Subject: Electronic hand micrometer, 0 to 25 mm

Hello,

We supply measuring tools to machine shops and want a digital outside micrometer of our own. Inspectors use it on turned and ground parts, up to 500 measurements a shift. We expect to sell 4,000 a year. It is a middle-priced tool: cost matters, but not ahead of a trustworthy reading.

It must measure 0 to 25 mm, show steps of 0.001 mm and stay within 0.004 mm at 20 °C. With a flat cell it must still be readable to 0.01 mm. Different people should get the same result, so the measuring force has to stay between 5 and 10 N, and 10 N may open the bow by no more than 0.002 mm. The warmth of the hand must not spoil a reading.

Inspectors measure up to 20 mm in from the edge of 25 mm plate. They also lock the setting and lift the gauge off to read it. Locking should take an eighth of a turn at most.

Closed, the gauge has to fit a case pocket of 165 x 65 x 30 mm. It should weigh no more than 400 g.

The user needs to set zero, change between millimetres and inches, hold a reading and call up a preset. Our data cables end in a 2.5 mm jack plug with a grip 8 mm across, and the gauge must take them. A cell should last a year and be changed with nothing more than a coin.

Travel should end soon after 25 mm, so that nobody unwinds the gauge by accident. Our service room must still be able to take the spindle out for cleaning, and to adjust for wear and zero.

Use is on dry benches, with some oil on the fingers.

Regards,
Purchasing, measuring tools

**Design reasoning**

**What 0.001 mm asks of a hand tool**

The governing load is 10 N between the faces. The middle of the bow's base lies 36 mm below that line, so it sees 360 N mm. Lost motion, hand warmth and uneven finger force each matter as much as strength.

**Getting the reading from a screw**

1. *Screw of 0.5 mm pitch.* Fifty marks on the thimble give 0.01 mm without power. At the 15.4 mm reading edge they stand 0.97 mm apart. A 1 mm pitch would need 100 marks, 0.48 mm apart, which is hard to read.

2. *Measure the turn, not the slide.* A linear sensor would have to see 0.001 mm itself. That step is 0.72° of turn, or 0.098 mm of arc at the 7.8 mm mean radius of a rotary capacitive sensor. Five signal cycles a turn make each cycle 0.1 mm, so the electronics divide a cycle by 100.

3. *A sprung key drives the rotor.* The hub must turn with the spindle while the spindle slides through it. A plain key with 0.02 mm of play at 2.8 mm radius would lose 0.0006 mm on reversal. A hard cone, pressed into a 90° groove, touches both flanks. What remains is 0.01 mm of play between key and hub, about 0.0003 mm in the reading, and whatever the hub's 0.03 mm of play on the spindle adds. A coil spring holds the hub against a 0.25 mm washer, which sets the sensor gap.

4. *Spindle of 100Cr6, 6.32 mm across, hardened to about 60 HRC.* It runs in a phosphor-bronze bush near the work and in a 15.5 mm long thread in the stem. The thread is M7, because its 6.46 mm core lets the plain length through for cleaning. Carbide discs take the wear at both faces.

5. *Wear and zero are set separately.* A taper nut squeezes the stem's three slit fingers onto the screw. The graduated sleeve turns on the stem against a leaf spring to trim zero.

**A bow that stays put**

6. *Cast 42CrMo4 frame.* The base of the bow is 20 x 7.5 mm, so I is about 5,000 mm⁴. It adds 360 x 31.5 x 36 / (210,000 x 5,000) = 0.0004 mm of opening. The whole frame is estimated at 0.0017 mm. Aluminium of the same shape would give three times that, and fail.

7. *Plastic pads over air pockets.* A bow 5 K warmer than the work grows 31.5 x 11.5e-6 x 5 = 0.0018 mm. ABS pads 1.5 mm thick cover pockets 1.5 mm deep on both sides, which slows the heat.

8. *Electronics under the barrel.* The box is 43.5 mm long. Behind the thimble it would take the closed length from 149 to about 193 mm, past the 165 mm limit. Under the barrel it fills space that the bow's depth already takes.

**The same squeeze from every hand**

9. *Friction shell around the thimble.* A ratchet knob behind the thimble would add some 15 mm, use up nearly all the length allowed, and sit far from the hand on the bow. Here a curled strip spring drives the thimble from inside a knurled shell and slips at about 13 N mm. Drag takes about 6. With friction of 0.15, each newton on the work needs 0.66 N mm at the thread and 0.32 at the face, so the force is 7 / 0.98 = 7 N.

10. *Ring lock.* A side screw would push the spindle across its bush and shift the reading. Instead a ring carries a roller up a ramp on a split clamp, and the ring itself takes the reaction. The play is 0.05 at the roller, 0.03 at the ring and 0.03 at the spindle. The ramp rises 0.28 mm in 55°, so it grips after 0.11 / 0.28 x 55 = 22°. The ramp is about 4° steep and holds by friction.

**A year on one cell**

11. *CR2450.* About 600 mAh over 8,760 h allows 68 µA. The sensor's buffer takes about 45 µA all the time. A CR2032, at about 220 mAh, allows only 25 µA. The cell sits behind a coin-slotted M27 x 1 cap.

12. *One lift-off module.* Five screws hold the board to the ABS cover, with display, four buttons and switch mat held between. Between board and glass a rubber contact strip is squeezed from 3.4 to 2.9 mm, so the display needs no soldering.

**Making 4,000 a year**

- Frame: investment cast, then milled and painted with the fits masked. Box walls are 2.4 mm. Anvil, bush and stem seats are cut in one set-up.
- Spindle, anvil, key and clamp: turned, milled where needed, hardened and ground. Measuring faces are lapped after soldering.
- Stem, taper nut, sleeve, thimble, shell, end cap and lock ring: turned steel, blackened or satin chromed. Bush and brass hub are also turned.
- Cover, pads, buttons, carrier and cell cap: moulded ABS, with draft on the taller features. The cap's thread is cut afterwards.
- Switch mat in silicone and jack plug in NBR: compression moulded.
- Leaf springs and plus contact: formed from strip. Coil springs: wound.
- Main board, stator and rotor: etched and routed FR4.
- Window, legend, nameplate, gap washer and stop clip: cut from sheet.
- Bought: carbide discs, 2 x 3 mm roller, display, contact strip, carbon pills, jack, cell, nylon washer and screws.

**Assembly, from the bush outwards**

1. Press the bush into the frame. Lower ring, clamp and roller into the slot, past the bush's lug.
2. Bond in the anvil with its tip. Glue in the stator.
3. Build rotor, key, springs and stem onto the spindle. Pass it through clamp and bush, and press the stem in by its flange. Snap the stop clip into the spindle's groove.
4. Fit leaf spring, sleeve and taper nut, then thimble, friction spring, shell, end cap and screw.
5. Build the cover module, plug in the sensor lead and fit four M1.6 screws.
6. Fit cell, cap, plug, pads and nameplate. Check with gauge blocks.

**Check against the brief**

- 0 to 25 mm: met. The thread stays fully engaged to 25.5 mm.
- 0.001 mm steps within 0.004 mm: to be tested. It rests on lapped faces and a ground thread lead.
- 0.01 mm without power: met, 50 marks on 0.5 mm.
- 5 to 10 N: to be tested. The sum gives 7 N, and it varies with the grease. At a friction of 0.10 it gives 7 / 0.68 = 10.3 N, which is too much, so grease and slip torque must be settled together.
- Bow opening of 0.002 mm: to be tested, estimate 0.0017 mm.
- Hand warmth: to be tested.
- 20 mm into 25 mm plate: met, 24.2 mm at the throat's corner.
- Lock in an eighth of a turn: to be tested. By the sums it grips from 22° and is tight near 28°. It ends by wedging, not at a fixed stop.
- Case pocket: met, 149 x 58 x 24 mm closed.
- 400 g: to be weighed, estimate 345 g.
- Zero, units, hold, preset: four buttons are fitted, for zero, units, hold and shift; the controller's program is still to be written and tested.
- Data cable: the 9 mm hole takes the 8 mm grip. The output is to be tested.
- A year on a cell: to be tested. The controller may average only about 20 µA.
- Coin change: met only with coins up to about 1.7 mm thick, since the slot is 1.8 mm wide. Thicker ones need a wider slot; the buyer has still to be asked which coins are meant.
- Travel ending soon after 25 mm: met. A spring-steel clip in a groove behind the spindle's face meets the bush at 28.5 - 3.0 = 25.5 mm. Without it the spindle would leave its nut at 41 mm. A solid collar ahead of the nut would trap the spindle until the pressed-in stem was drawn out, since the M7 thread cannot leave forwards through the bush. The clip sits outside, where a small screwdriver levers it off. It can still be run up tight, but the thimble's own knurled band frees it, as a screw takes less to loosen than to tighten. A hard 300 N mm there presses on the bush with 300 / (0.66 + 0.54) = 250 N, and the bush's press fit should hold about 800 N.
- Service: met. With the stop clip off, the spindle screws out, and taper nut and sleeve adjust wear and zero.
- 500 measurements a shift: to be tested. Carbide faces and taper nut deal with wear, but the life of thread and friction spring isn't shown.
- Oil on the fingers: to be tested. The buttons have a gap of 0.15 mm all round, which their flanges cover only until they are pressed, above a silicone mat that oil can swell.
- Middle price: not costed.

Other trade-offs: the stop clip stands 0.8 mm out of the spindle, 2.2 mm behind its face, so the face goes no deeper than that into a groove narrower than 8 mm. Only the jack hole has a rubber plug, so the gauge is not sealed against coolant. The thimble's reading edge is 0.3 mm thick and can be dented. The sensor lead passes its port in the frame without a grommet and could chafe. That stays open: the port's edges must be rounded or the lead sleeved before release.

design.py (build123d, millimetres) builds the pieces and their assembly, and ends with product, the parts list, where each made piece names the folder of its shop programs. Its other words: bodies: what moves as one, the first standing still; joins: how the copies of a body hold; joints: a tree, each at 0 in the pose drawn; holds_by: the pair that keeps a setting, or hand, or load; loose: taken away before the rest moves; stops: copies that meet at the end of a range; followers: pushed along until they touch; springs: their two ends; cables: drawn only; order: each copy with the way it comes from, and how far; show: about six seconds of the product at work; stands: false if it is held, hung or bolted down; comes_out: pulls right out; bends: pressed aside as the other moves; yearly: how many are made in a year; spec: the ratings, loads, sizes and flows of such a product. Part 1 of 2:

FILE: design.py
"""Electronic outside micrometer, 0 to 25 mm, with friction thimble and ring lock."""
from math import cos, degrees, pi, radians, sin, tan

from build123d import *


# Frame and display module: X from the anvil's face along the spindle, Y up from its axis, Z toward the user.
# Round pieces: Z along the spindle; their angles run from the front downward.

# Measuring screw
GAP, STROKE, PITCH = 5.38, 25.5, 0.5
PLAY, GRIP = 0.03, 0.03  # off a running shaft; on a pressed seat
GUIDE_D = 6.35
SPINDLE_D, TIP_T, TIP_EDGE = GUIDE_D - PLAY, 1.5, 0.1
SCREW_D, SCREW_TO, RELIEF_D, RELIEF_W = 7, 118, 6, 1.1  # M7 x 0.5, hard and ground; its nut lets the plain length through
CONE_D, CONE_END_D, CONE_L, CONE_DRAW = 6.3, 5.5, 4, 1  # thimble seat, 1:5, and the room behind it
GROOVE_FROM, GROOVE_DEPTH, GROOVE_ROOT, KEY_ANGLE = 21.5, 0.7, 0.04, -50  # 90 degree keyway
ANVIL_OUT, ANVIL_HOLE_D, BOND = 3, 4, 0.05  # the shank is bonded with play, so that its collar alone sets it square

# Frame
AXIS_Z, THROAT, THROAT_R = 46, 26, 8
ARM_X, ARM_KNEE, ARM_LEAN, BOW_R, EDGE_R = -9.5, -2.7, 23, 20.5, 1.2
BOW_T = 7.5
BOSS_X, BOSS_D, CONE_X, BARREL_X, BARREL_END, BARREL_D = 28.5, 12.5, 38, 47.7, 75, 23.8
SLOT_X, SLOT_W, SLOT_DEPTH, SLOT_R = 33.5, 3.4, 8, 31.5
LEAD_ROOM_D, STATOR_X, ENCODER_D, FLANGE_D, FLANGE_L = 18.6, 52, 20, 20.5, 12
BUSH_D, BUSH_RIM_D, BUSH_WAY_D, BUSH_STOP_X = 8.5, 9.3, 9.5, 32.4  # pressed in, the bush closes to 0.01 of play
PORT_D, PORT_X, PORT_ANGLE, PORT_SHIFT, PORT_FROM = 6.35, 48, 65, 1.9, 6  # way for the sensor lead, ahead of the stator
SLANT = 20
BOX = (BOSS_X, 72, -9.2, -AXIS_Z, 35.5)  # left, right, top, bottom, start of the slant
SEAT_Z, FLOOR_Z, BACK_Z, BOX_WALL = 8, -4.8, -9.5, 2.4
BACK_BEVEL = (2.5, 5.5)
COVER_SCREWS, LUG_R = [(31.8, -11.7), (69.2, -11.7), (31.8, -43.3), (69.2, -30.5)], 2.3
COVER_SCREW_D, COVER_SCREW_L, COVER_TAP, COVER_DRILL = 1.6, 4, 3.3, 4.5

# Grip pads
PAD_X, PAD_Y, PAD_STEP, PAD_R, PAD_T = (-15.6, 25.8), (-24.8, -28.8, -43.2), (-3.5, 1), 18.4, 1.5
PEGS, PEG_HOLE_D, PEG_L = [(-8, -31), (20, -36)], 2, 2.5
AIR_POCKET_AT, AIR_POCKET = (6, -36), (22, 9, 1.5)  # under each pad
PLATE_AT, PLATE, PLATE_T = (11.7, -36), (21.5, 8.5), 0.46

# Stem, sleeve and taper nut, from the inner face of the flange
STEM_X = BARREL_END - FLANGE_L
STEM_L, STEM_BORE, STEM_THREAD_FROM, SPRING_SEAT = 53.5, 7.5, 38, (10.5, 7)
PULLER_D, PULLER_W = 11.3, 2  # groove under the sleeve, by which the stem is drawn out
SCREW_FROM = STEM_X + STEM_THREAD_FROM - STROKE
GUIDE_TO = SCREW_FROM - RELIEF_W
NUT_D, NUT_FROM, NUT_THREAD_D, NUT_SLOT = 13, 44, 10, (1.6, 1)  # M10 x 0.5; it has a turn of take-up before it meets the sleeve
TAPER_D, TAPER_FROM, TAPER_TO, TAPER_ANGLE = 10.2, 42, 48, 7
NUT_THREAD_FROM = TAPER_TO + RELIEF_W
SLITS, SLIT_W, FIRST_SLIT, SAW_D, SAW_AT = 3, 0.6, 60, 20, (12.8, 42.5)
RECESS, RECESS_AT, RECESS_FLOOR = (27, 4.8), 26, 4.9
SLEEVE_D, SLEEVE_BORE, SLEEVE_L, SPANNER_HOLE = 14.6, 12.5, 31.5, (1.6, 2)
ZERO_X, INDEX_ANGLE, RANGE, TICK_DEPTH = 78.2, -10, 25, 0.12
SLEEVE_TICKS = (14, 21)  # short and long, in degrees

# Thimble, from its nose
THIMBLE_D, THIMBLE_L, NOSE_D, BEVEL_L, THIMBLE_BORE = 18, 50.4, 15.4, 6.3, 14.8
DIVISIONS, THIMBLE_TICKS = 50, (3.5, 5.7)
KNURL_D, BAND = 19.5, (19.2, 23.6)
KNURL_PITCH, KNURL_ANGLE, KNURL_DEPTH = 1, 30, 0.25  # one diamond knurl for band, shell and lock ring
SHELL_BORE, SHELL_MOUTH, SHELL_NECK, SHELL_PLAY = 17, (17.8, 1.5), (18.4, 0.8), 0.06  # bore and its lead-in
CHANNEL_D, CHANNEL_L, BEAD_HOLE_D = 16, 3.5, 3.2
CAP_D, CAP_RIM, CAP_T, CAP_FLOOR, CAP_RECESS_D = 19, 1.2, 1.8, 0.9, 8
CAP_SCREW_D, CAP_SCREW_L, CAP_TAP, CAP_DRILL = 4, 8, 7.5, 10
CONE_FROM = ZERO_X + THIMBLE_L - CONE_L - CONE_DRAW
SPINDLE_L = CONE_FROM + CONE_L

# Stop clip, in a groove behind the measuring face; it ends the travel on the guide bush
STOP_D, STOP_T, STOP_GROOVE_D, STOP_MOUTH = 8, 0.8, 5.5, 5.42  # the mouth snaps over the groove
STOP_Z = BOSS_X - STROKE - STOP_T

# Ring lock
RING_D, RING_W, RING_CHAMFER = 15.5, 3.3, 0.4
RING_BORE, CLAMP_W, CLAMP_SLIT, SLIT_ANGLE = 10.5, 3.2, 1.2, 270
ROLLER_D, ROLLER_L, ROLLER_R, ROLLER_ANGLE = 2, 3, 5.05, 160
CLAMP_D, ROLLER_SEAT_D, ROLLER_SEAT_R = RING_BORE - PLAY, ROLLER_D + PLAY, ROLLER_R - PLAY / 2
RAMP_R, RAMP_ARC, LOCK_TURN = (5, 5.28), 55, 28  # path of a roller on the 4 degree ramp
NOTCH_W, NOTCH_L, RING_NOTCH_W, HINGE_T, LEAD_IN = 2.4, 1.4, 2.6, 0.6, 0.3
LUG_W, LUG_L, BUSH_RIM_T = NOTCH_W - 0.05, 1.3, 1
BUSH_L = BUSH_STOP_X + BUSH_RIM_T - BOSS_X

# Encoder
BOARD_T, AIR_GAP, STATOR_HOLE, ROTOR_D = 1, 0.25, 8.1, 19.4
HUB_D, HUB_L, HUB_FLAT, THRUST_D = 13, 7.6, 6, 9.4  # the thrust face bears on bare board, inside all copper
HUB_NOSE, HUB_TAIL = (7.6, 2), (8, 3.4)  # they centre hub, washers and spring while the spindle is out
KEY_AT, KEY_D, KEY_TIP_D, KEY_HEAD, KEY_DROP, KEY_SCREW = 4.3, 2, 0.6, (3, 0.45), 0.15, (1.6, 2.5)
WASHER = (8.4, 16, 1.6)  # nylon washer M8
COIL = (10, 0.5, 3, 14.5)  # outside, wire, active turns, free length
HUB_X = STATOR_X + BOARD_T + AIR_GAP
KEY_X = HUB_X + KEY_AT
KEY_APEX, KEY_NECK = SPINDLE_D / 2 - GROOVE_DEPTH - GROOVE_ROOT / 2, HUB_D / 2 + KEY_DROP
GROOVE = (GROOVE_FROM, KEY_X + 1)
COIL_X = HUB_X + HUB_L + WASHER[2]
COIL_L = STEM_X + SPRING_SEAT[1] - COIL_X
CYCLES, PICKUP_R, ELECTRODE_R = 5, (5.2, 6.1), (6.5, 9.1)  # signal cycles a turn; inner and outer radius of ring and sectors
SECTOR = 360 / CYCLES / 4
LEAD = ["P1", "P2", "P3", "P4", "GND", "ANGLE", "GND", "+3V"]  # the stator's own buffer drives ANGLE, between two grounds
STATOR_PADS = [(5.6, SECTOR * (i + 0.5)) for i in range(len(LEAD))]  # radius, angle

# Cover and keys
COVER, COVER_WALL, DRAFT = (29.5, 71.5, -9.5, -45.6, 35.3), 1.3, 1
KEYPAD_Z, BAND_Z, BAR_Z, STEP_Y = 10.5, 11.5, 12, -26
VIEW_AT, VIEW = (50.5, -18.1), (26.6, 8.8)
RIB, RIB_PITCH, RIB_SPAN, RIBS = (5.3, 0.9), 1.6, 34.5, 5
HEAD_Z = (10.1, 10.1, 9.3, 9.3)
KEY_PITCH = (10.7, 7.1)
KEYS = [(VIEW_AT[0] + i * KEY_PITCH[0], -30.2 - j * KEY_PITCH[1]) for i, j in ((-1, 0), (0, 0), (1, 0), (-1, 1))]
BUTTON, BUTTON_H = (5.7, 3.6), 2.7
BUTTON_RIM, BUTTON_FLANGE, BUTTON_STROKE = (7.7, 4.8), 0.9, 0.9
FEET, FOOT_D = [(-3, -1.6), (3, 1.6)], 1.2  # they end the stroke on the board
LEGEND, LEGEND_HOLE, FILM_T = (34.3, 66.2, -26.6, -42.7, 40), (6.7, 4.5), 0.25
CEILING_Z, PANE_Z = KEYPAD_Z - COVER_WALL, BAND_Z - COVER_WALL

# Inside the module
LCD_AT, LCD, LCD_T, LEDGE, PANE_T = (50.5, -18.7), (29, 12), 2, (1.8, 1.1), 0.8
STRIP, STRIP_H, STRIP_AT = (27, 1.4), 3.4, (50.5, -23.8)  # squeezed by 15%
BOARD_Z, BOARD_GAP = 4.6, 0.4
BOARD_SCREWS, POST_D, BOARD_SCREW = [(33.4, -16.3), (67.2, -16.3), (33.4, -37), (67.2, -26.2)], 3.4, (1.7, 8)
MIDDLE_POST, MIDDLE_SCREW = (56, -26.8), (1.7, 4.5)  # keeps board and cover from bowing at the contact strip
POSTS = [*BOARD_SCREWS, MIDDLE_POST]
BOARD_HOLE_D, PILOT_L, TAG_HOLE_D = 1.9, 4.1, 1.2
MAT, MAT_T, DOME_D, DOME_TOP_D, PILL = (35.3, 66, -12.4, -41, 41), 0.6, 5.2, 3.2, (2, 0.6)
PILL_GAP, DOME_PRELOAD = 0.8, 0.2  # the pill lands after 0.6 of the stroke
CELL_AT, CELL_D, CELL_T, CELL_Z = (45.4, -25.3), 24.5, 5, 0.2  # IEC CR2450
CARRIER_Z, CARRIER_T, CUP_WALL, CUP_LEAD_IN, CUP_Z = 1.2, 1.2, 1.4, 0.8, FLOOR_Z + 0.6
CUP_ARCS = [(0, 162, 88), (0.2, 110, 20), (0.2, -42, 20)]  # seat and guides of the cell: gap, start, arc
CELL_CAP_D, CELL_CAP_T, CELL_THREAD_D, CELL_PITCH, COIN_SLOT = 29, 1.5, 27, 1, (12, 1.8, 1.5)
CELL_RELIEF, CELL_CAP_L = 1.5, CELL_Z - CELL_T - BACK_Z
JACK, JACK_Y, JACK_HOLE_D = (11.5, 5, 4), -21.5, 9  # takes a 2.5 mm plug with a grip of 8 at most
PLUG_D, PLUG_T, PLUG_NIB = 10.8, 1.2, (2.6, 1.1)
SOCKET_AT, SOCKET_PITCH, SOCKET_MOUTH = (51.5, -16.3), 0.8, 1.3  # JST SUR, 8 ways
SOCKET_WINDOW, SOCKET_BACK = (9.6, 8), 1.9  # notch in the carrier, and how far it reaches behind the socket's middle
CHIP_AT, CHIP_WINDOW = (41, -20.4), (8, 8)  # LQFP-48 controller, 7 x 7, and its window in the carrier
MAT_Z = BOARD_Z + BOARD_T
LCD_Z = PANE_Z - PANE_T - LCD_T
JACK_X, JACK_Z = BOX[1] - BOX_WALL - BOARD_GAP - JACK[0] / 2, BOARD_Z - JACK[2] / 2

# Strip springs: thickness, width, then flats and bends (angle, inner radius) in turn, as fitted
STRIP_T = 0.3
FRICTION_SPRING = (STRIP_T, 3, [0.4, (300, SHELL_BORE / 2 - STRIP_T), 0.4, (270, 1.2), 0.4])  # greased, it slips at about 13 N mm: 6 for drag, 7 N on the work
SLEEVE_SPRING = (0.76, 4, [11.9, (2.5, 4), 11.9])
KEY_SPRING = (STRIP_T, 6, [4.3, (180, (HUB_FLAT + KEY_NECK + KEY_HEAD[1]) / 2), 4])  # 1.9 N hold the key on both flanks of its groove
KEY_SPRING_HOLE = (1.7, 1.8)  # diameter, distance from the end
PLUS_CONTACT = (STRIP_T, 2, [3, (90, 0.6), 6.1, (-83, 0.6), 2.2, (-60, 1), 1.6])  # bears on the cell's rim
BEAD_R = SHELL_BORE / 2 - STRIP_T - FRICTION_SPRING[2][3][1]
TAG = (0.9, 1)  # solder tag: length, width
PLUS_R, PLUS_ANGLE = 20.25, 33
PLUS_AT = (CELL_AT[0] + PLUS_R * cos(radians(PLUS_ANGLE)), CELL_AT[1] + PLUS_R * sin(radians(PLUS_ANGLE)))

# Coil contacts: outside, wire, active turns, free length
MINUS_CONTACT, MINUS_AT, MINUS_L = (5, 0.4, 4, 9), (CELL_AT[0], -29), BOARD_Z - CELL_Z  # lifts the cell clear of the plus contact
SPOT_D, SPOT_Z = 4.5, FLOOR_Z - 0.4  # bare seat on the frame's floor
FRAME_CONTACT, SPOT_AT, FRAME_CONTACT_L = (3.5, 0.3, 7, 13.5), (62.5, -27.6), BOARD_Z - SPOT_Z  # makes the frame a screen

UP = (Align.CENTER, Align.CENTER, Align.MIN)
DOWN = (Align.CENTER, Align.CENTER, Align.MAX)
NOTCH = (Align.CENTER, Align.MIN, Align.MIN)


def polar(r, angle):
    return r * cos(radians(angle)), r * sin(radians(angle))


def taper_d(z):
    return TAPER_D + 2 * (TAPER_TO - z) * tan(radians(TAPER_ANGLE))


def bevel_r(z):
    return (NOSE_D + (THIMBLE_D - NOSE_D) * z / BEVEL_L) / 2


# Outsides of the turned pieces, as (diameter, z)
ANVIL = [(ANVIL_HOLE_D - 0.4, ARM_X), (ANVIL_HOLE_D - BOND, ARM_X + 0.6), (ANVIL_HOLE_D - BOND, -ANVIL_OUT), (SPINDLE_D, -ANVIL_OUT), (SPINDLE_D, -TIP_T)]
TIP = [(SPINDLE_D - 2 * TIP_EDGE, 0), (SPINDLE_D, TIP_EDGE), (SPINDLE_D, TIP_T)]
SPINDLE = [(SPINDLE_D, TIP_T), (SPINDLE_D, STOP_Z), (STOP_GROOVE_D, STOP_Z), (STOP_GROOVE_D, STOP_Z + STOP_T + PLAY), (SPINDLE_D, STOP_Z + STOP_T + PLAY),
           (SPINDLE_D, GUIDE_TO), (RELIEF_D, GUIDE_TO), (RELIEF_D, SCREW_FROM),
           (SCREW_D, SCREW_FROM), (SCREW_D, SCREW_TO), (CONE_D, SCREW_TO + 0.4), (CONE_D, CONE_FROM), (CONE_END_D, SPINDLE_L)]
BUSH = [(BUSH_D - 0.3, 0), (BUSH_D + GRIP, 0.6), (BUSH_D + GRIP, BUSH_L - BUSH_RIM_T), (BUSH_RIM_D, BUSH_L - BUSH_RIM_T), (BUSH_RIM_D, BUSH_L + LUG_L)]
BUSH_INSIDE = [(GUIDE_D, 0), (GUIDE_D, BUSH_L - LEAD_IN), (GUIDE_D + 2 * LEAD_IN, BUSH_L), (GUIDE_D + 2 * LEAD_IN, BUSH_L + LUG_L)]
CLAMP_INSIDE = [(GUIDE_D, 0), (GUIDE_D, CLAMP_W - LEAD_IN), (GUIDE_D + 2 * LEAD_IN, CLAMP_W)]
STEM = [(FLANGE_D - 0.3, 0), (FLANGE_D + GRIP, 0.6), (FLANGE_D + GRIP, FLANGE_L), (PULLER_D, FLANGE_L), (PULLER_D, FLANGE_L + PULLER_W),
        (SLEEVE_BORE - PLAY, FLANGE_L + PULLER_W), (SLEEVE_BORE - PLAY, TAPER_FROM - 0.5),
        (taper_d(TAPER_FROM), TAPER_FROM), (TAPER_D, TAPER_TO), (NUT_THREAD_D - 0.8, TAPER_TO), (NUT_THREAD_D - 0.8, NUT_THREAD_FROM),
        (NUT_THREAD_D, NUT_THREAD_FROM), (NUT_THREAD_D, STEM_L - 0.4), (NUT_THREAD_D - 0.8, STEM_L)]
STEM_INSIDE = [(SPRING_SEAT[0], 0), SPRING_SEAT, (STEM_BORE, SPRING_SEAT[1]), (STEM_BORE, STEM_THREAD_FROM), (SCREW_D, STEM_THREAD_FROM), (SCREW_D, STEM_L)]
NUT = [(NUT_D, NUT_FROM), (NUT_D, STEM_L - 0.3), (NUT_D - 0.6, STEM_L)]
NUT_INSIDE = [(taper_d(NUT_FROM), NUT_FROM), (TAPER_D, TAPER_TO), (TAPER_D, NUT_THREAD_FROM), (NUT_THREAD_D, NUT_THREAD_FROM), (NUT_THREAD_D, STEM_L)]
THIMBLE = [(NOSE_D, 0), (THIMBLE_D, BEVEL_L), (THIMBLE_D, BAND[0]), (KNURL_D, BAND[0] + 0.7), (KNURL_D, BAND[1] - 0.3), (KNURL_D - 0.6, BAND[1]),
           (SHELL_BORE - SHELL_PLAY, BAND[1]), (SHELL_BORE - SHELL_PLAY, THIMBLE_L - CHANNEL_L), (CHANNEL_D, THIMBLE_L - CHANNEL_L), (CHANNEL_D, THIMBLE_L)]
THIMBLE_INSIDE = [(THIMBLE_BORE, 0), (THIMBLE_BORE, CONE_FROM - ZERO_X), (CONE_D, CONE_FROM - ZERO_X), (CONE_END_D, SPINDLE_L - ZERO_X), (CONE_END_D, THIMBLE_L)]
SHELL_L = THIMBLE_L - BAND[1] - 2 * SHELL_PLAY
SHELL = [(SHELL_NECK[0], 0), (SHELL_NECK[0], SHELL_NECK[1] - 0.3), (KNURL_D, SHELL_NECK[1] + 0.2), (KNURL_D, SHELL_L - 0.3), (KNURL_D - 0.6, SHELL_L)]
SHELL_INSIDE = [(SHELL_MOUTH[0], 0), (SHELL_BORE, SHELL_MOUTH[1]), (SHELL_BORE, SHELL_L)]
END_CAP = [(CAP_D, 0), (CAP_D, CAP_RIM - 0.3), (CAP_D - 0.6, CAP_RIM), (CAP_RECESS_D + 1, CAP_T)]
CELL_CAP = [(CELL_CAP_D - 1, -CELL_CAP_T), (CELL_CAP_D, -CELL_CAP_T + 0.5), (CELL_CAP_D, 0), (CELL_THREAD_D - 1.4, 0), (CELL_THREAD_D - 1.4, CELL_RELIEF),
            (CELL_THREAD_D, CELL_RELIEF), (CELL_THREAD_D, CELL_CAP_L - 0.4), (CELL_THREAD_D - 0.8, CELL_CAP_L)]
HUB_END = HUB_L + HUB_TAIL[1]
HUB = [(HUB_NOSE[0], -HUB_NOSE[1]), (HUB_NOSE[0], 0), (THRUST_D - BOND, 0), (THRUST_D - BOND, BOARD_T), (HUB_D, BOARD_T), (HUB_D, HUB_L), (HUB_TAIL[0], HUB_L), (HUB_TAIL[0], HUB_END)]
HUB_INSIDE = [(GUIDE_D, -HUB_NOSE[1]), (GUIDE_D, HUB_END - 0.5), (GUIDE_D + 1, HUB_END)]
KEY = [(KEY_TIP_D, KEY_APEX + KEY_TIP_D / 2), (KEY_D - 0.01, KEY_APEX + (KEY_D - 0.01) / 2), (KEY_D - 0.01, KEY_NECK), (KEY_HEAD[0], KEY_NECK), (KEY_HEAD[0], KEY_NECK + KEY_HEAD[1])]


def section(outside, inside=0):
    """Half section of a round piece; inside is a plain bore or a list like outside."""
    if not isinstance(inside, list):
        inside = [(inside, outside[0][1]), (inside, outside[-1][1])]
    with BuildSketch(Plane.XZ) as half:
        Polygon(*[(d / 2, z) for d, z in outside + inside[::-1]], align=None)
    return half.sketch


def knurl(d, start, end):
    """Sinks a band of the piece in work, and fills it with staggered rows of pyramids."""
    teeth, rows = round(pi * d / KNURL_PITCH), round(2 * (end - start) * tan(radians(KNURL_ANGLE)) / KNURL_PITCH)
    step = (end - start) / rows
    with BuildPart() as tooth:
        with BuildSketch(Plane.YZ.offset(d / 2 - KNURL_DEPTH - 0.02)) as foot:
            Polygon(*[(0.48 * KNURL_PITCH * u, 0.96 * step * v) for u, v in ((1, 0), (0, 1), (-1, 0), (0, -1))])
        loft([foot.sketch, Vertex(d / 2, 0, 0)])
    add(Pos(Z=start) * ring(d - 2 * KNURL_DEPTH, d + 1, end - start), mode=Mode.SUBTRACT)
    with Locations(*[Pos(Z=start + row * step) * Rot(Z=180 * row / teeth) for row in range(1, rows)]), PolarLocations(0, teeth):
        add(tooth.part)


def trapezoid(left, right, top, bottom, knee, radius):
    """The display module's outline: a rectangle with its lower right corner cut on the slant."""
    with BuildSketch() as outline:
        Polygon((left, top), (left, bottom), (knee, bottom), (right, bottom + (right - knee) * tan(radians(SLANT))), (right, top), align=None)
        fillet(outline.vertices(), radius)
    return outline.sketch


def pocket_outline(gap=0):
    with BuildSketch() as outline:
        add(trapezoid(*BOX, 2))
        offset(amount=-BOX_WALL, kind=Kind.INTERSECTION)
        with Locations(*COVER_SCREWS):
            Circle(LUG_R, mode=Mode.SUBTRACT)
        fillet(outline.vertices(), 0.8)
        if gap:
            offset(amount=-gap)
    return outline.sketch

def frame_casting(stock=0):
    """The frame before its holes are cut, with stock on the cover seat and in the barrel."""
    with BuildPart() as bow:
        with BuildSketch() as side:
            heel = ARM_X - (AXIS_Z + ARM_KNEE) * tan(radians(ARM_LEAN))
            with BuildLine():
                FilletPolyline((ARM_X, 0), (ARM_X, ARM_KNEE), (heel, -AXIS_Z), (SLOT_X, -AXIS_Z), radius=(4, BOW_R))
                Polyline((SLOT_X, -AXIS_Z), (SLOT_X, BOX[2] - 3), (BOSS_X + 0.2, BOX[2] - 3))
                FilletPolyline((BOSS_X + 0.2, BOX[2] - 3), (BOSS_X + 0.2, -THROAT), (-ANVIL_OUT, -THROAT), (-ANVIL_OUT, 0), radius=THROAT_R)
                Line((-ANVIL_OUT, 0), (ARM_X, 0))
            make_face()
        extrude(amount=BOW_T / 2, both=True)
        with BuildSketch(Plane.YZ.offset(ARM_X)):
            Circle(BOW_T / 2)
            split(bisect_by=Plane.YZ)
        extrude(amount=-ANVIL_OUT - ARM_X)
        rim = bow.edges().filter_by(lambda e: (abs(e.center().Z) > BOW_T / 2 - 0.01 or e.center().Y > 1) and abs(e.center().Y) > 0.01)
        fillet(rim.filter_by(lambda e: e.center().X < BOSS_X + 0.3), EDGE_R)
        for side in (1, -1):
            with BuildSketch(Plane.XY.offset(side * BOW_T / 2)), Locations(AIR_POCKET_AT):
                SlotOverall(*AIR_POCKET[:2])
            extrude(amount=-side * AIR_POCKET[2], taper=35, mode=Mode.SUBTRACT)
    with BuildPart() as boss:
        with BuildSketch(Plane.YZ.offset(BOSS_X)):
            SlotCenterPoint((-BOSS_D / 2, 0), (0, 0), BOSS_D)
        extrude(amount=BARREL_X - BOSS_X)
        fillet(boss.faces().sort_by(Axis.X)[0].edges(), EDGE_R)
    with BuildPart() as barrel:
        flare = (BARREL_D - BOSS_D) / (BARREL_X - CONE_X)
        revolve(section([(BOSS_D - flare, CONE_X - 1), (BARREL_D, BARREL_X), (BARREL_D, BARREL_END)]).rotate(Axis.Y, 90), Axis.X)
        fillet(barrel.edges().filter_by(GeomType.CIRCLE).group_by(Axis.X)[-2], 3)
        fillet(barrel.faces().sort_by(Axis.X)[-1].edges(), 1)
    with BuildPart() as frame:
        extrude(Pos(Z=BACK_Z) * trapezoid(*BOX, 2), SEAT_Z + stock - BACK_Z, dir=(0, 0, 1))
        fillet(frame.faces().sort_by(Axis.Z)[0].edges(), 1.5)
        with BuildSketch(Plane.XZ), Locations((BOX[1], BACK_Z)):
            Polygon((0, BACK_BEVEL[1]), (-BACK_BEVEL[0], 0), (0, 0), align=None)
        extrude(amount=AXIS_Z, mode=Mode.SUBTRACT)
        add([bow.part, boss.part, barrel.part])
        extrude(Pos(Z=FLOOR_Z) * pocket_outline(), SEAT_Z + stock - FLOOR_Z, dir=(0, 0, 1), mode=Mode.SUBTRACT)
        fillet(frame.edges().filter_by_position(Axis.Z, FLOOR_Z - 0.001, FLOOR_Z + 0.001).filter_by(lambda e: e.center().Y < BOX[2] - 1), 0.6)
        hollow = [(BUSH_WAY_D, CONE_X + 3), (LEAD_ROOM_D, BARREL_X + 0.5), (LEAD_ROOM_D, STATOR_X + stock), (ENCODER_D - 2 * stock, STATOR_X + stock), (ENCODER_D - 2 * stock, BARREL_END)]
        revolve(section(hollow).rotate(Axis.Y, 90), Axis.X, mode=Mode.SUBTRACT)
    return frame.part


def make_frame():
    with BuildPart() as frame:
        add(frame_casting())
        with Locations(Plane.YZ.offset(BARREL_END)):
            Hole(FLANGE_D / 2, FLANGE_L)
            with Locations((JACK_Y, JACK_Z, BOX[1] - BARREL_END)):
                Cylinder(JACK_HOLE_D / 2, BOX_WALL, align=DOWN, mode=Mode.SUBTRACT)
        with Locations(Plane.YZ.offset(BOSS_X)):
            Cylinder(BUSH_D / 2, BUSH_L, align=UP, mode=Mode.SUBTRACT)
        with Locations(Plane.YZ.offset(BUSH_STOP_X)):
            Cylinder(BUSH_WAY_D / 2, CONE_X + 3 - BUSH_STOP_X, align=UP, mode=Mode.SUBTRACT)
        with Locations(Plane.YZ.offset(ARM_X)):
            Cylinder(ANVIL_HOLE_D / 2, -ARM_X, align=UP, mode=Mode.SUBTRACT)
        with BuildSketch(Plane.YZ.offset(SLOT_X)), Locations((SLOT_R - SLOT_DEPTH, 0)):
            Circle(SLOT_R)
        extrude(amount=SLOT_W, mode=Mode.SUBTRACT)
        with BuildSketch(Plane.XY.rotated((PORT_ANGLE, 0, 0)).offset(PORT_FROM)), Locations((PORT_X, -PORT_SHIFT)):
            Circle(PORT_D / 2)
        extrude(amount=9, mode=Mode.SUBTRACT)
        with Locations((*SPOT_AT, FLOOR_Z)):
            Hole(SPOT_D / 2, FLOOR_Z - SPOT_Z)
        with Locations(Plane.XY.offset(SEAT_Z)), Locations(*COVER_SCREWS):
            Hole(COVER_SCREW_D / 2, COVER_TAP)
            Hole(1.25 / 2, COVER_DRILL)
        with Locations(*PEGS):
            Hole(PEG_HOLE_D / 2)
        with Locations((*CELL_AT, FLOOR_Z)):
            Cylinder(CELL_THREAD_D / 2, FLOOR_Z - BACK_Z, align=DOWN, mode=Mode.SUBTRACT)
    return frame.part


def make_back_pad(side=-1):
    (left, right), (high, top, bottom) = PAD_X, PAD_Y
    with BuildPart() as pad:
        with BuildSketch() as outline:
            with BuildLine():
                RadiusArc((left, high), (left + PAD_R, bottom), -PAD_R)
                Polyline((left + PAD_R, bottom), (right, bottom), (right, top), (PAD_STEP[1], top), (PAD_STEP[0], high), (left, high))
            make_face()
            fillet(outline.vertices().filter_by(lambda v: v.X == PAD_STEP[1]), 7)
            fillet(outline.vertices().filter_by(lambda v: abs(v.X - right) < 0.01 or abs(v.Y - high) < 0.01), 2.8)
        extrude(amount=PAD_T, dir=(0, 0, side))
        fillet(pad.faces().sort_by(Axis.Z)[-(side > 0)].edges(), 0.7)
        with Locations(*PEGS):
            Cylinder(PEG_HOLE_D / 2 - 0.1, PEG_L, align=DOWN if side > 0 else UP)
    return pad.part


def make_front_pad():
    with BuildPart() as pad:
        add(make_back_pad(side=1))
        with BuildSketch(Plane.XY.offset(PAD_T)), Locations(PLATE_AT):
            SlotOverall(PLATE[0] + 0.5, PLATE[1] + 0.5)
        extrude(amount=-PLATE_T, mode=Mode.SUBTRACT)
    return pad.part


def make_nameplate():
    with BuildPart() as plate:
        with BuildSketch():
            SlotOverall(*PLATE)
        extrude(amount=PLATE_T)
    return plate.part


def make_anvil():
    with BuildPart() as anvil:
        revolve(section(ANVIL))
    return anvil.part


def make_spindle():
    with BuildPart() as spindle:
        revolve(section(SPINDLE))
        with BuildSketch(Plane.YZ.offset(SPINDLE_D / 2 - GROOVE_DEPTH)), Locations((0, sum(GROOVE) / 2)):
            SlotCenterToCenter(GROOVE[1] - GROOVE[0], GROOVE_ROOT, rotation=90)
        extrude(amount=1, taper=-45, mode=Mode.SUBTRACT)
        with Locations((0, 0, SPINDLE_L)):
            Hole(CAP_SCREW_D / 2, CAP_TAP)
            Hole(3.3 / 2, CAP_DRILL)
    return spindle.part


def make_stop_clip():
    with BuildPart() as clip:
        add(ring(STOP_GROOVE_D - GRIP, STOP_D, STOP_T))
        Box(STOP_D, STOP_MOUTH, STOP_T, align=(Align.MIN, Align.CENTER, Align.MIN), mode=Mode.SUBTRACT)
    return clip.part


def make_guide_bush():
    with BuildPart() as bush:
        revolve(section(BUSH, BUSH_INSIDE))
        with BuildSketch(Plane.XY.offset(BUSH_L)):
            Circle(BUSH_D)
            Rectangle(LUG_W, BUSH_RIM_D, align=(Align.CENTER, Align.MIN), mode=Mode.SUBTRACT)
        extrude(amount=LUG_L, mode=Mode.SUBTRACT)
    return bush.part


def make_stem():
    with BuildPart() as stem:
        revolve(section(STEM, STEM_INSIDE))
        with BuildPart(mode=Mode.PRIVATE) as slit:
            with BuildSketch(Plane.XZ):
                SlotCenterPoint((SAW_AT[0], STEM_L), SAW_AT, SAW_D)
            extrude(amount=SLIT_W / 2, both=True)
        with PolarLocations(0, SLITS, FIRST_SLIT):
            add(slit.part, mode=Mode.SUBTRACT)
        with BuildSketch(Plane.YZ.offset(RECESS_FLOOR)), Locations((0, RECESS_AT)):
            SlotOverall(*RECESS, rotation=90)
        extrude(amount=2, mode=Mode.SUBTRACT)
    return stem.part


def make_taper_nut():
    with BuildPart() as nut:
        revolve(section(NUT, NUT_INSIDE))
        with Locations((0, 0, STEM_L)):
            Box(NUT_D, *NUT_SLOT, align=DOWN, mode=Mode.SUBTRACT)
    return nut.part


def make_sleeve():
    r, zero = SLEEVE_D / 2, ZERO_X - BARREL_END
    vee = [(r - TICK_DEPTH, 0), (r + TICK_DEPTH, -2 * TICK_DEPTH), (r + TICK_DEPTH, 2 * TICK_DEPTH)]
    ticks = [(mm, -SLEEVE_TICKS[mm % 5 == 0]) for mm in range(RANGE + 1)] + [(mm + PITCH, SLEEVE_TICKS[0]) for mm in range(RANGE)]
    with BuildPart() as sleeve:
        revolve(section([(SLEEVE_D, 0), (SLEEVE_D, SLEEVE_L - 0.3), (SLEEVE_D - 0.6, SLEEVE_L)], SLEEVE_BORE))
        for arc in {arc for _, arc in ticks}:
            with BuildSketch(Plane.XZ.rotated((0, 0, min(arc, 0)))), Locations(*[(0, zero + mm) for mm, a in ticks if a == arc]):
                Polygon(*vee, align=None)
            revolve(revolution_arc=abs(arc), mode=Mode.SUBTRACT)
        with BuildSketch():
            Polygon(*vee, align=None)
        extrude(amount=zero + RANGE + 1, mode=Mode.SUBTRACT)
        with Locations(Pos(-r, 0, SPANNER_HOLE[1]) * Rot(0, 90, 0)):
            Hole(SPANNER_HOLE[0] / 2, 2)
    return sleeve.part


def make_thimble():
    with BuildPart() as thimble:
        revolve(section(THIMBLE, THIMBLE_INSIDE))
        bevel = Plane((bevel_r(0), 0, 0), (0, 1, 0), (bevel_r(1) - bevel_r(0), 0, 1))
        for length, count in zip(THIMBLE_TICKS, (DIVISIONS, DIVISIONS // 5)):
            with BuildPart(mode=Mode.PRIVATE) as tick:
                with BuildSketch(bevel.offset(-0.2)):
                    Rectangle(0.4, 0.4, rotation=45)
                extrude(amount=length + 0.2)
            with PolarLocations(0, count):
                add(Pos(0.2 * 2**0.5 - TICK_DEPTH) * tick.part, mode=Mode.SUBTRACT)
        with Locations((BEAD_R, 0, THIMBLE_L)):
            Hole(BEAD_HOLE_D / 2, CHANNEL_L)
        knurl(KNURL_D, BAND[0] + 0.5, BAND[1] - 0.1)
    return thimble.part


def make_friction_shell():
    with BuildPart() as shell:
        revolve(section(SHELL, SHELL_INSIDE))
        knurl(KNURL_D, SHELL_NECK[1], SHELL_L - 0.1)
    return shell.part


def make_end_cap():
    with BuildPart() as cap:
        revolve(section(END_CAP))
        with Locations((0, 0, CAP_T)):
            CounterBoreHole(CAP_SCREW_D / 2 + 0.05, CAP_RECESS_D / 2, CAP_T - CAP_FLOOR)
    return cap.part


def make_lock_ring():
    with BuildPart() as ring:
        Cylinder(RING_D / 2, RING_W, align=UP)
        chamfer(ring.edges().filter_by(GeomType.CIRCLE), RING_CHAMFER)
        knurl(RING_D, RING_CHAMFER / 2, RING_W - RING_CHAMFER / 2)
        Hole(RING_BORE / 2)
        with Locations(polar(ROLLER_SEAT_R, ROLLER_ANGLE)):
            Hole(ROLLER_SEAT_D / 2)
        # lets the ring down past the lug of the bush
        Box(RING_NOTCH_W, RING_D, NOTCH_L, align=NOTCH, mode=Mode.SUBTRACT)
    return ring.part


RAMP = [polar(RAMP_R[0] + (RAMP_R[1] - RAMP_R[0]) * f, ROLLER_ANGLE + RAMP_ARC * f) for f in (0, 0.5, 1)]


def make_split_clamp():
    with BuildPart() as clamp:
        revolve(section([(CLAMP_D, 0), (CLAMP_D, CLAMP_W)], CLAMP_INSIDE))
        with BuildSketch():
            Rectangle(RING_BORE, CLAMP_SLIT, SLIT_ANGLE, (Align.MIN, Align.CENTER))
            with BuildLine(mode=Mode.PRIVATE):
                ramp = ThreePointArc(*RAMP)
            SlotArc(ramp, ROLLER_D)
            with Locations((0, (CLAMP_D - NOTCH_W) / 2 - HINGE_T)):  # leaves a web that the clamp closes about
                Circle(NOTCH_W / 2)
        extrude(amount=CLAMP_W, mode=Mode.SUBTRACT)
        Box(NOTCH_W, RING_BORE, NOTCH_L, align=NOTCH, mode=Mode.SUBTRACT)
    return clamp.part


def make_rotor_hub():
    with BuildPart() as hub:
        revolve(section(HUB, HUB_INSIDE))
        split(bisect_by=Plane.YZ.offset(-HUB_FLAT))
        with Locations(Pos(0, 0, KEY_AT) * Rot(0, 90, 0)):
            Cylinder(KEY_D / 2, HUB_D, align=UP, mode=Mode.SUBTRACT)
            Cylinder(KEY_SCREW[0] / 2, HUB_D, align=DOWN, mode=Mode.SUBTRACT)
    return hub.part


def make_key():
    with BuildPart() as key:
        revolve(section(KEY))
    return key.part


def ring(bore, outer, length):
    with BuildPart() as piece:
        Cylinder(outer / 2, length, align=UP)
        if bore:
            Hole(bore / 2)
    return piece.part


def make_stator():
    return ring(STATOR_HOLE, ENCODER_D - 0.1, BOARD_T)


def make_rotor():
    return ring(THRUST_D, ROTOR_D, BOARD_T)


def make_gap_washer():
    return ring(HUB_NOSE[0] + 0.2, THRUST_D, AIR_GAP)


def coil(spring, length):
    return ring(spring[0] - 2 * spring[1], spring[0], length)


def make_preload_spring():
    return coil(COIL, COIL_L)


def make_minus_contact():
    return coil(MINUS_CONTACT, MINUS_L)


def make_frame_contact():
    return coil(FRAME_CONTACT, FRAME_CONTACT_L)


def strip(t, width, steps, tag=False):
    """A bent strip that starts along X on z = 0; a positive bend turns up."""
    with BuildPart() as piece:
        with BuildSketch(Plane.XZ):
            with BuildLine():
                edge = Line((0, t / 2), (steps[0], t / 2))
                for (angle, radius), flat in zip(steps[1::2], steps[2::2]):
                    edge = JernArc(edge @ 1, edge % 1, radius + t / 2, angle)
                    edge = Line(edge @ 1, edge @ 1 + (edge % 1) * flat)
            trace(line_width=t)
        extrude(amount=width / 2, both=True)
        if tag:
            Box(*TAG, t, align=(Align.MAX, Align.CENTER, Align.MIN))
    return piece.part


def make_friction_spring():
    return strip(*FRICTION_SPRING)


def make_sleeve_spring():
    return strip(*SLEEVE_SPRING)


def make_key_spring():
    with BuildPart() as spring:
        add(strip(*KEY_SPRING))
        with Locations((KEY_SPRING_HOLE[1], 0, STRIP_T)):
            Hole(KEY_SPRING_HOLE[0] / 2, STRIP_T)
    return spring.part

def make_plus_contact():
    return strip(*PLUS_CONTACT, tag=True)

def make_cover():
    left, right, top = COVER[:3]
    outline = trapezoid(*COVER, 1.2)
    with BuildPart() as cover:
        extrude(Pos(Z=SEAT_Z) * outline, BAR_Z - SEAT_Z, dir=(0, 0, 1), taper=DRAFT)
        with BuildSketch(Plane.YZ):
            Polygon((STEP_Y - 0.3, KEYPAD_Z), (STEP_Y, BAR_Z), (-AXIS_Z, BAR_Z), (-AXIS_Z, KEYPAD_Z), align=None)
            with Locations((VIEW_AT[1], BAR_Z)):
                Rectangle(VIEW[1], 2 * (BAR_Z - BAND_Z))
        extrude(amount=right, mode=Mode.SUBTRACT)
        with BuildSketch(Plane.XY.offset(BAND_Z)), Locations(VIEW_AT), GridLocations(RIB_SPAN, RIB_PITCH, 2, RIBS):
            SlotOverall(*RIB)
        extrude(amount=BAR_Z - BAND_Z, taper=10)
        extrude(Pos(Z=KEYPAD_Z) * offset(trapezoid(*LEGEND, 0.8), 0.15, mode=Mode.PRIVATE), FILM_T, dir=(0, 0, -1), mode=Mode.SUBTRACT)
        # inside
        with BuildSketch(Plane.XY.offset(SEAT_Z)) as room:
            add(outline)
            offset(amount=-COVER_WALL, kind=Kind.INTERSECTION)
            with Locations(*COVER_SCREWS):
                Circle(LUG_R + 0.2, mode=Mode.SUBTRACT)
            with Locations((LCD_AT[0], LCD_AT[1] + 1)):
                Rectangle(LCD[0] + 2.4, LCD[1] + 4.4, mode=Mode.SUBTRACT)
        extrude(amount=CEILING_Z - SEAT_Z, mode=Mode.SUBTRACT)
        with Locations((*LCD_AT, SEAT_Z)):
            Box(LCD[0] + 0.3, LCD[1] + 0.3, PANE_Z - SEAT_Z, align=UP, mode=Mode.SUBTRACT)
        with BuildSketch(Plane.XY.offset(CEILING_Z)):
            with Locations(*POSTS):
                Circle(POST_D / 2)
        extrude(amount=MAT_Z - CEILING_Z, taper=DRAFT)
        with BuildSketch(Plane.XY.offset(CEILING_Z)), Locations((KEYS[1][0], KEYS[1][1] - 1.1)), GridLocations(KEY_PITCH[0], 0, 2, 1):
            SlotOverall(3.2, 1.1, rotation=90)
        extrude(amount=MAT_Z + MAT_T - 0.1 - CEILING_Z, taper=DRAFT)
        with Locations(Plane.XY.offset(MAT_Z)), Locations(*POSTS):
            Hole(0.4 * BOARD_SCREW[0], PILOT_L)
        with BuildSketch(Plane.XY.offset(CEILING_Z)):
            with Locations(VIEW_AT):
                Rectangle(*VIEW)
            with Locations(*KEYS):
                RectangleRounded(BUTTON[0] + 0.3, BUTTON[1] + 0.3, 0.6)
        extrude(amount=BAR_Z - CEILING_Z, mode=Mode.SUBTRACT)
        for at, z in zip(COVER_SCREWS, HEAD_Z):
            with Locations((*at, BAR_Z)):
                CounterBoreHole(0.9, 1.6, BAR_Z - z)
    return cover.part


def make_window():
    with BuildPart() as window:
        with BuildSketch():
            RectangleRounded(*LCD, 0.5)
        extrude(amount=PANE_T)
    return window.part


def make_legend():
    with BuildPart() as legend:
        with BuildSketch():
            add(trapezoid(*LEGEND, 0.8))
            with Locations(*KEYS):
                RectangleRounded(*LEGEND_HOLE, 0.8, mode=Mode.SUBTRACT)
        extrude(amount=FILM_T)
    return legend.part


def make_button():
    with BuildPart() as button:
        with BuildSketch():
            RectangleRounded(*BUTTON, 0.5)
        extrude(amount=BUTTON_H, taper=DRAFT)
        fillet(button.faces().sort_by(Axis.Z)[-1].edges(), 0.3)
        with BuildSketch():  # flange
            RectangleRounded(*BUTTON_RIM, 1.1)
        extrude(amount=-BUTTON_FLANGE)
        with Locations((0, 0, -BUTTON_FLANGE)), Locations(*FEET):
            Cylinder(FOOT_D / 2, CEILING_Z - BUTTON_FLANGE - BUTTON_STROKE - MAT_Z, align=DOWN)
        with BuildSketch(Plane.XY.offset(-BUTTON_FLANGE)):
            SlotOverall(BUTTON[0] - 2.1, BUTTON[1] - 2.1)
        extrude(amount=BUTTON_H - 0.5, taper=DRAFT, mode=Mode.SUBTRACT)
    return button.part


def make_switch_mat():
    top, shoulder, vault = CEILING_Z - BUTTON_FLANGE - MAT_Z + DOME_PRELOAD, 1.8, PILL_GAP + PILL[1]
    with BuildPart(mode=Mode.PRIVATE) as dome:
        revolve(section([(DOME_D, 0), (DOME_D, MAT_T), (DOME_TOP_D, shoulder), (DOME_TOP_D, top), (0, top), (0, vault),
                         (PILL[0] + 0.5, vault), (DOME_D - 1.1, 0.4)], [(DOME_D - 1.1, 0)]))
    with BuildPart() as mat:
        with BuildSketch():
            add(trapezoid(*MAT, 1))
            with Locations(STRIP_AT):
                Rectangle(*STRIP, mode=Mode.SUBTRACT)
            with Locations(*KEYS):
                Circle(DOME_D / 2 - 0.3, mode=Mode.SUBTRACT)
                with Locations(*FEET):
                    Circle(FOOT_D / 2 + 0.25, mode=Mode.SUBTRACT)
            with Locations(PLUS_AT):
                Circle(1.2, mode=Mode.SUBTRACT)
            with Locations(*POSTS):
                Circle(POST_D / 2 + 0.05, mode=Mode.SUBTRACT)
        extrude(amount=MAT_T)
        with Locations(*KEYS):
            add(dome.part)
        with BuildSketch(), Locations((LCD_AT[0], MAT[2] - 1.5)):  # cushion under the glass's upper edge
            SlotOverall(12, 1.2)
        extrude(amount=LCD_Z - MAT_Z + 0.3)
    return mat.part


def make_circuit_board():  # component side up
    with BuildPart() as board:
        with BuildSketch(Plane.XY.offset(BOARD_T).rotated((180, 0, 0))):
            add(pocket_outline(BOARD_GAP))
            with Locations(*POSTS):
                Circle(BOARD_HOLE_D / 2, mode=Mode.SUBTRACT)
            with Locations(PLUS_AT):
                Circle(TAG_HOLE_D / 2, mode=Mode.SUBTRACT)
        extrude(amount=BOARD_T)
    return board.part


def make_carrier():
    with BuildPart() as carrier:
        with BuildSketch():
            add(pocket_outline(BOARD_GAP))
            with Locations((SOCKET_AT[0], SOCKET_AT[1] - SOCKET_BACK)):
                RectangleRounded(*SOCKET_WINDOW, 1, align=(Align.CENTER, Align.MIN), mode=Mode.SUBTRACT)
            with Locations(CHIP_AT):
                RectangleRounded(*CHIP_WINDOW, 1, mode=Mode.SUBTRACT)
            with Locations(MIDDLE_POST):
                Circle(1.9, mode=Mode.SUBTRACT)
            for at, spring in ((MINUS_AT, MINUS_CONTACT), (SPOT_AT, FRAME_CONTACT)):
                with Locations(at):
                    Circle(spring[0] / 2 + 0.25, mode=Mode.SUBTRACT)
            # The plus contact leans on one wall of its slot, which takes the bending off its solder.
            with Locations(Pos(PLUS_AT) * Rot(Z=PLUS_ANGLE - 90) * Pos(0, STRIP_T / 2)):
                RectangleRounded(PLUS_CONTACT[1] + 0.8, 1, 0.2, align=(Align.CENTER, Align.MAX), mode=Mode.SUBTRACT)
        extrude(amount=CARRIER_T)
        with BuildSketch(Plane.XY.offset(CARRIER_T)), Locations(*BOARD_SCREWS):
            Circle(BOARD_HOLE_D / 2 + 1.05)
        extrude(amount=BOARD_Z - CARRIER_Z - CARRIER_T, taper=DRAFT)
        with BuildSketch(), Locations((JACK_X + 1, JACK_Y)):
            RectangleRounded(JACK[0] + 2.6, JACK[1] + 0.5, 0.5)
        extrude(amount=BOARD_Z - CARRIER_Z, mode=Mode.SUBTRACT)
        with Locations(*BOARD_SCREWS):
            Hole(BOARD_HOLE_D / 2)
        with BuildSketch():
            with BuildLine(mode=Mode.PRIVATE):
                cup = [CenterArc(CELL_AT, (CELL_D + CUP_WALL) / 2 + gap, *arc) for gap, *arc in CUP_ARCS]
            for arc in cup:
                SlotArc(arc, CUP_WALL)
        extrude(amount=CUP_Z - CARRIER_Z, taper=DRAFT)
        with Locations((*CELL_AT, CUP_Z - CARRIER_Z)):
            Cone(CELL_D / 2 + CUP_LEAD_IN, CELL_D / 2, 2 * CUP_LEAD_IN, align=UP, mode=Mode.SUBTRACT)
        with Locations(CELL_AT), PolarLocations(CELL_D / 2 - 2.2, 3, 90):
            Cylinder(1, CARRIER_Z - CELL_Z - 0.4, align=DOWN)
    return carrier.part


def make_cell_cap():  # M27 x 1
    with BuildPart() as cap:
        revolve(section(CELL_CAP))
        with BuildSketch():
            Circle(CELL_THREAD_D / 2 - 2.3)
        extrude(amount=CELL_CAP_L, taper=-DRAFT, mode=Mode.SUBTRACT)
        with BuildSketch():
            SlotOverall(COIN_SLOT[0] + 2.6, COIN_SLOT[1] + 2.6)
        extrude(amount=1.3)
        with BuildSketch(Plane.XY.offset(-CELL_CAP_T)):
            SlotOverall(*COIN_SLOT[:2])
        extrude(amount=COIN_SLOT[2], mode=Mode.SUBTRACT)
    return cap.part


def make_jack_plug():
    shank = JACK_HOLE_D + 0.1  # with a gripping ring
    with BuildPart() as plug:
        revolve(section([(shank - 0.7, -BOX_WALL), (shank + 0.4, -BOX_WALL + 0.8), (shank + 0.4, -BOX_WALL + 1.4), (shank, -BOX_WALL + 1.8), (shank, 0),
                         (PLUG_D, 0), (PLUG_D, PLUG_T - 0.2), (PLUG_NIB[0] + 0.6, PLUG_T + 0.2), (0.8, PLUG_T + PLUG_NIB[1])]))
        fillet(plug.edges().filter_by(GeomType.CIRCLE).group_by(SortBy.RADIUS)[-1].sort_by(Axis.Z)[-1], 0.7)
        with Locations((0, 0, -BOX_WALL)):
            Hole(shank / 2 - 1.1, BOX_WALL)
    return plug.part


# Bought parts
def screw(d, length, head, socket=0, slot=0, point=0):
    """Shank down from z = 0; head as (diameter, z)."""
    with BuildPart() as piece:
        revolve(section([(point or 0.8 * d, -length), (d, -length + (d - (point or 0.8 * d)) / 2), (d, 0), *head]))
        with BuildSketch(Plane.XY.offset(head[-1][1] if head else 0)):
            RegularPolygon(socket / 2, 6, major_radius=False) if socket else Rectangle(2 * d, slot)
        extrude(amount=-(socket or slot * 2) * 0.55, mode=Mode.SUBTRACT)
    return piece.part


def make_carbide_tip():  # as finished on its shank
    with BuildPart() as tip:
        revolve(section(TIP))
    return tip.part


def make_display():
    with BuildPart() as display:
        Box(*LCD, LCD_T, align=UP)
        with Locations((0, (LEDGE[0] - LCD[1]) / 2)):
            Box(LCD[0], *LEDGE, align=UP, mode=Mode.SUBTRACT)
    return display.part


def make_contact_strip():
    with BuildPart() as piece:
        Box(*STRIP, STRIP_H, align=UP)
    return piece.part


def make_output_jack():
    with BuildPart() as jack:
        Box(*JACK)
        with Locations(Plane.YZ.offset(JACK[0] / 2)):
            Hole(2.55 / 2)
    return jack.part


def make_cell():
    with BuildPart() as cell:
        revolve(section([(CELL_D, -CELL_T), (CELL_D, -0.9), (CELL_D - 1.2, -0.4), (CELL_D - 2.4, -0.4), (CELL_D - 2.6, 0)]))
    return cell.part


# Places in the product
def front(x=0, y=0, z=0, turn=0):
    return Pos(x, -z, AXIS_Z + y) * Rot(90, 0, 0) * Rot(Z=turn)


def axial(x=0, turn=0):
    return Location(Plane((x, 0, AXIS_Z), (0, -1, 0), (1, 0, 0))) * Rot(Z=turn)


def radial(x, r, turn):
    return axial(x, turn) * Pos(r) * Rot(0, 90, 0)


# Entries of the product
def made(name, material, finish, **more):
    return {name: {"folder": name.lower().replace(" ", "_"), "material": material, "finish": finish, **more}}


def thread(male, d, pitch, start, end, at=(0, 0)):
    return {"male": male, "d": d, "pitch": pitch, "from": [*at, start], "to": [*at, end]}


def put(*copies, way=(0, 0, 0), **more):
    return {"put": [c if c[0] == "@" or c[-1].isdigit() else c + "-1" for c in copies], **({"from": way, "travel": more.pop("travel", 40)} if any(way) else {}), **more}


def point(place):
    return list(place.position)


def numbered(name, count):
    return [f"{name}-{i + 1}" for i in range(count)]


NOSE_X, THIMBLE_TURN = ZERO_X + GAP, INDEX_ANGLE + 360 * GAP / PITCH
END_X = NOSE_X + THIMBLE_L

if __name__ == "__main__":
    tip, button, pill = make_carbide_tip(), make_button(), ring(0, *PILL)
    cover_screw, key_screw = (screw(*size, [(3, 0), (3, 0.9), (2.6, 1.1)], slot=0.45) for size in ((COVER_SCREW_D, COVER_SCREW_L), KEY_SCREW))
    board_screw, middle_screw = (screw(*size, [(3.2, 0), (3.2, 0.8), (2.2, 1.4)], slot=0.5, point=0.3) for size in (BOARD_SCREW, MIDDLE_SCREW))
    cap_screw = screw(CAP_SCREW_D, CAP_SCREW_L, [(7.6, 0), (7.6, 0.35), (6.9, 0.9), (5.4, 1.7), (3.1, 2.2)], socket=2.5)
    leaf, friction = make_sleeve_spring(), make_friction_spring()
    lead, (wrap, _), flat = FRICTION_SPRING[2][:3]
    bead_angle = wrap + degrees(flat / BEAD_R)
    leg, (kink, kink_r) = SLEEVE_SPRING[2][:2]
    leaf_span = leg * cos(radians(kink / 2)) + kink_r * sin(radians(kink / 2))
    assembly = Compound(children=[
        front() * make_frame(),  # Frame-1
        front(z=BOW_T / 2) * make_front_pad(),  # Front pad-1
        front(z=-BOW_T / 2) * make_back_pad(),  # Back pad-1
        front(*PLATE_AT, BOW_T / 2 + PAD_T - PLATE_T) * make_nameplate(),  # Nameplate-1
        axial() * make_anvil(),  # Anvil-1
        axial() * Rot(180, 0, 0) * tip,  # Carbide tip-1
        axial(GAP) * tip,  # Carbide tip-2
        axial(GAP, KEY_ANGLE) * make_spindle(),  # Spindle-1
        axial(GAP + STOP_Z, 180) * make_stop_clip(),  # Stop clip-1
        axial(BOSS_X) * make_guide_bush(),  # Guide bush-1
        axial(STEM_X) * make_stem(),  # Stem-1
        axial(STEM_X) * make_taper_nut(),  # Taper nut-1
        axial(BARREL_END, INDEX_ANGLE) * make_sleeve(),  # Sleeve-1
        axial(STEM_X + RECESS_AT - leaf_span) * Pos(RECESS_FLOOR + SLEEVE_SPRING[0]) * Rot(0, kink / 2 - 90, 0) * leaf,  # Sleeve spring-1
        axial(NOSE_X, THIMBLE_TURN) * make_thimble(),  # Thimble-1
        axial(END_X - CHANNEL_L / 2, THIMBLE_TURN + 90 - bead_angle) * Rot(-90, 0, 0) * Pos(-lead, 0, -SHELL_BORE / 2) * friction,  # Friction spring-1
        axial(NOSE_X + BAND[1] + SHELL_PLAY) * make_friction_shell(),  # Friction shell-1
        axial(END_X) * make_end_cap(),  # End cap-1
        axial(END_X + CAP_FLOOR) * cap_screw,  # Cap screw-1
        axial(SLOT_X + (SLOT_W - RING_W) / 2) * make_lock_ring(),  # Lock ring-1
        axial(SLOT_X + (SLOT_W - CLAMP_W) / 2) * make_split_clamp(),  # Split clamp-1
        axial(SLOT_X + (SLOT_W - ROLLER_L) / 2, ROLLER_ANGLE) * Pos(ROLLER_R) * ring(0, ROLLER_D, ROLLER_L),  # Roller-1
        axial(STATOR_X + BOARD_T) * Rot(180, 0, 0) * make_stator(),  # Stator-1
        axial(STATOR_X + BOARD_T) * make_gap_washer(),  # Gap washer-1
        axial(HUB_X) * make_rotor(),  # Rotor-1
        axial(HUB_X, KEY_ANGLE) * make_rotor_hub(),  # Rotor hub-1
        radial(KEY_X, 0, KEY_ANGLE) * make_key(),  # Key-1
        radial(KEY_X, -HUB_FLAT - STRIP_T, KEY_ANGLE) * Rot(Z=90) * Pos(-KEY_SPRING_HOLE[1]) * make_key_spring(),  # Key spring-1
        radial(KEY_X, HUB_FLAT + STRIP_T, KEY_ANGLE + 180) * key_screw,  # Key screw-1
        axial(HUB_X + HUB_L) * ring(*WASHER),  # Thrust washer-1
        axial(COIL_X) * make_preload_spring(),  # Preload spring-1
        front() * make_cover(),  # Cover-1
        front(*LCD_AT, PANE_Z - PANE_T) * make_window(),  # Window-1
        front(z=KEYPAD_Z - FILM_T) * make_legend(),  # Legend-1
        front(*LCD_AT, LCD_Z) * make_display(),  # Display-1
        front(*STRIP_AT, MAT_Z) * make_contact_strip(),  # Contact strip-1
        front(*KEYS[0], CEILING_Z) * button,  # Red button-1
        *[front(*at, CEILING_Z) * button for at in KEYS[1:]],  # Button
        front(z=MAT_Z) * make_switch_mat(),  # Switch mat-1
        *[front(*at, MAT_Z + PILL_GAP) * pill for at in KEYS],  # Carbon pill
        front(z=MAT_Z) * Rot(180, 0, 0) * make_circuit_board(),  # Circuit board-1
        front(z=CARRIER_Z) * make_carrier(),  # Carrier-1
        front(*MINUS_AT, CELL_Z) * make_minus_contact(),  # Minus contact-1
        front(*SPOT_AT, SPOT_Z) * make_frame_contact(),  # Frame contact-1
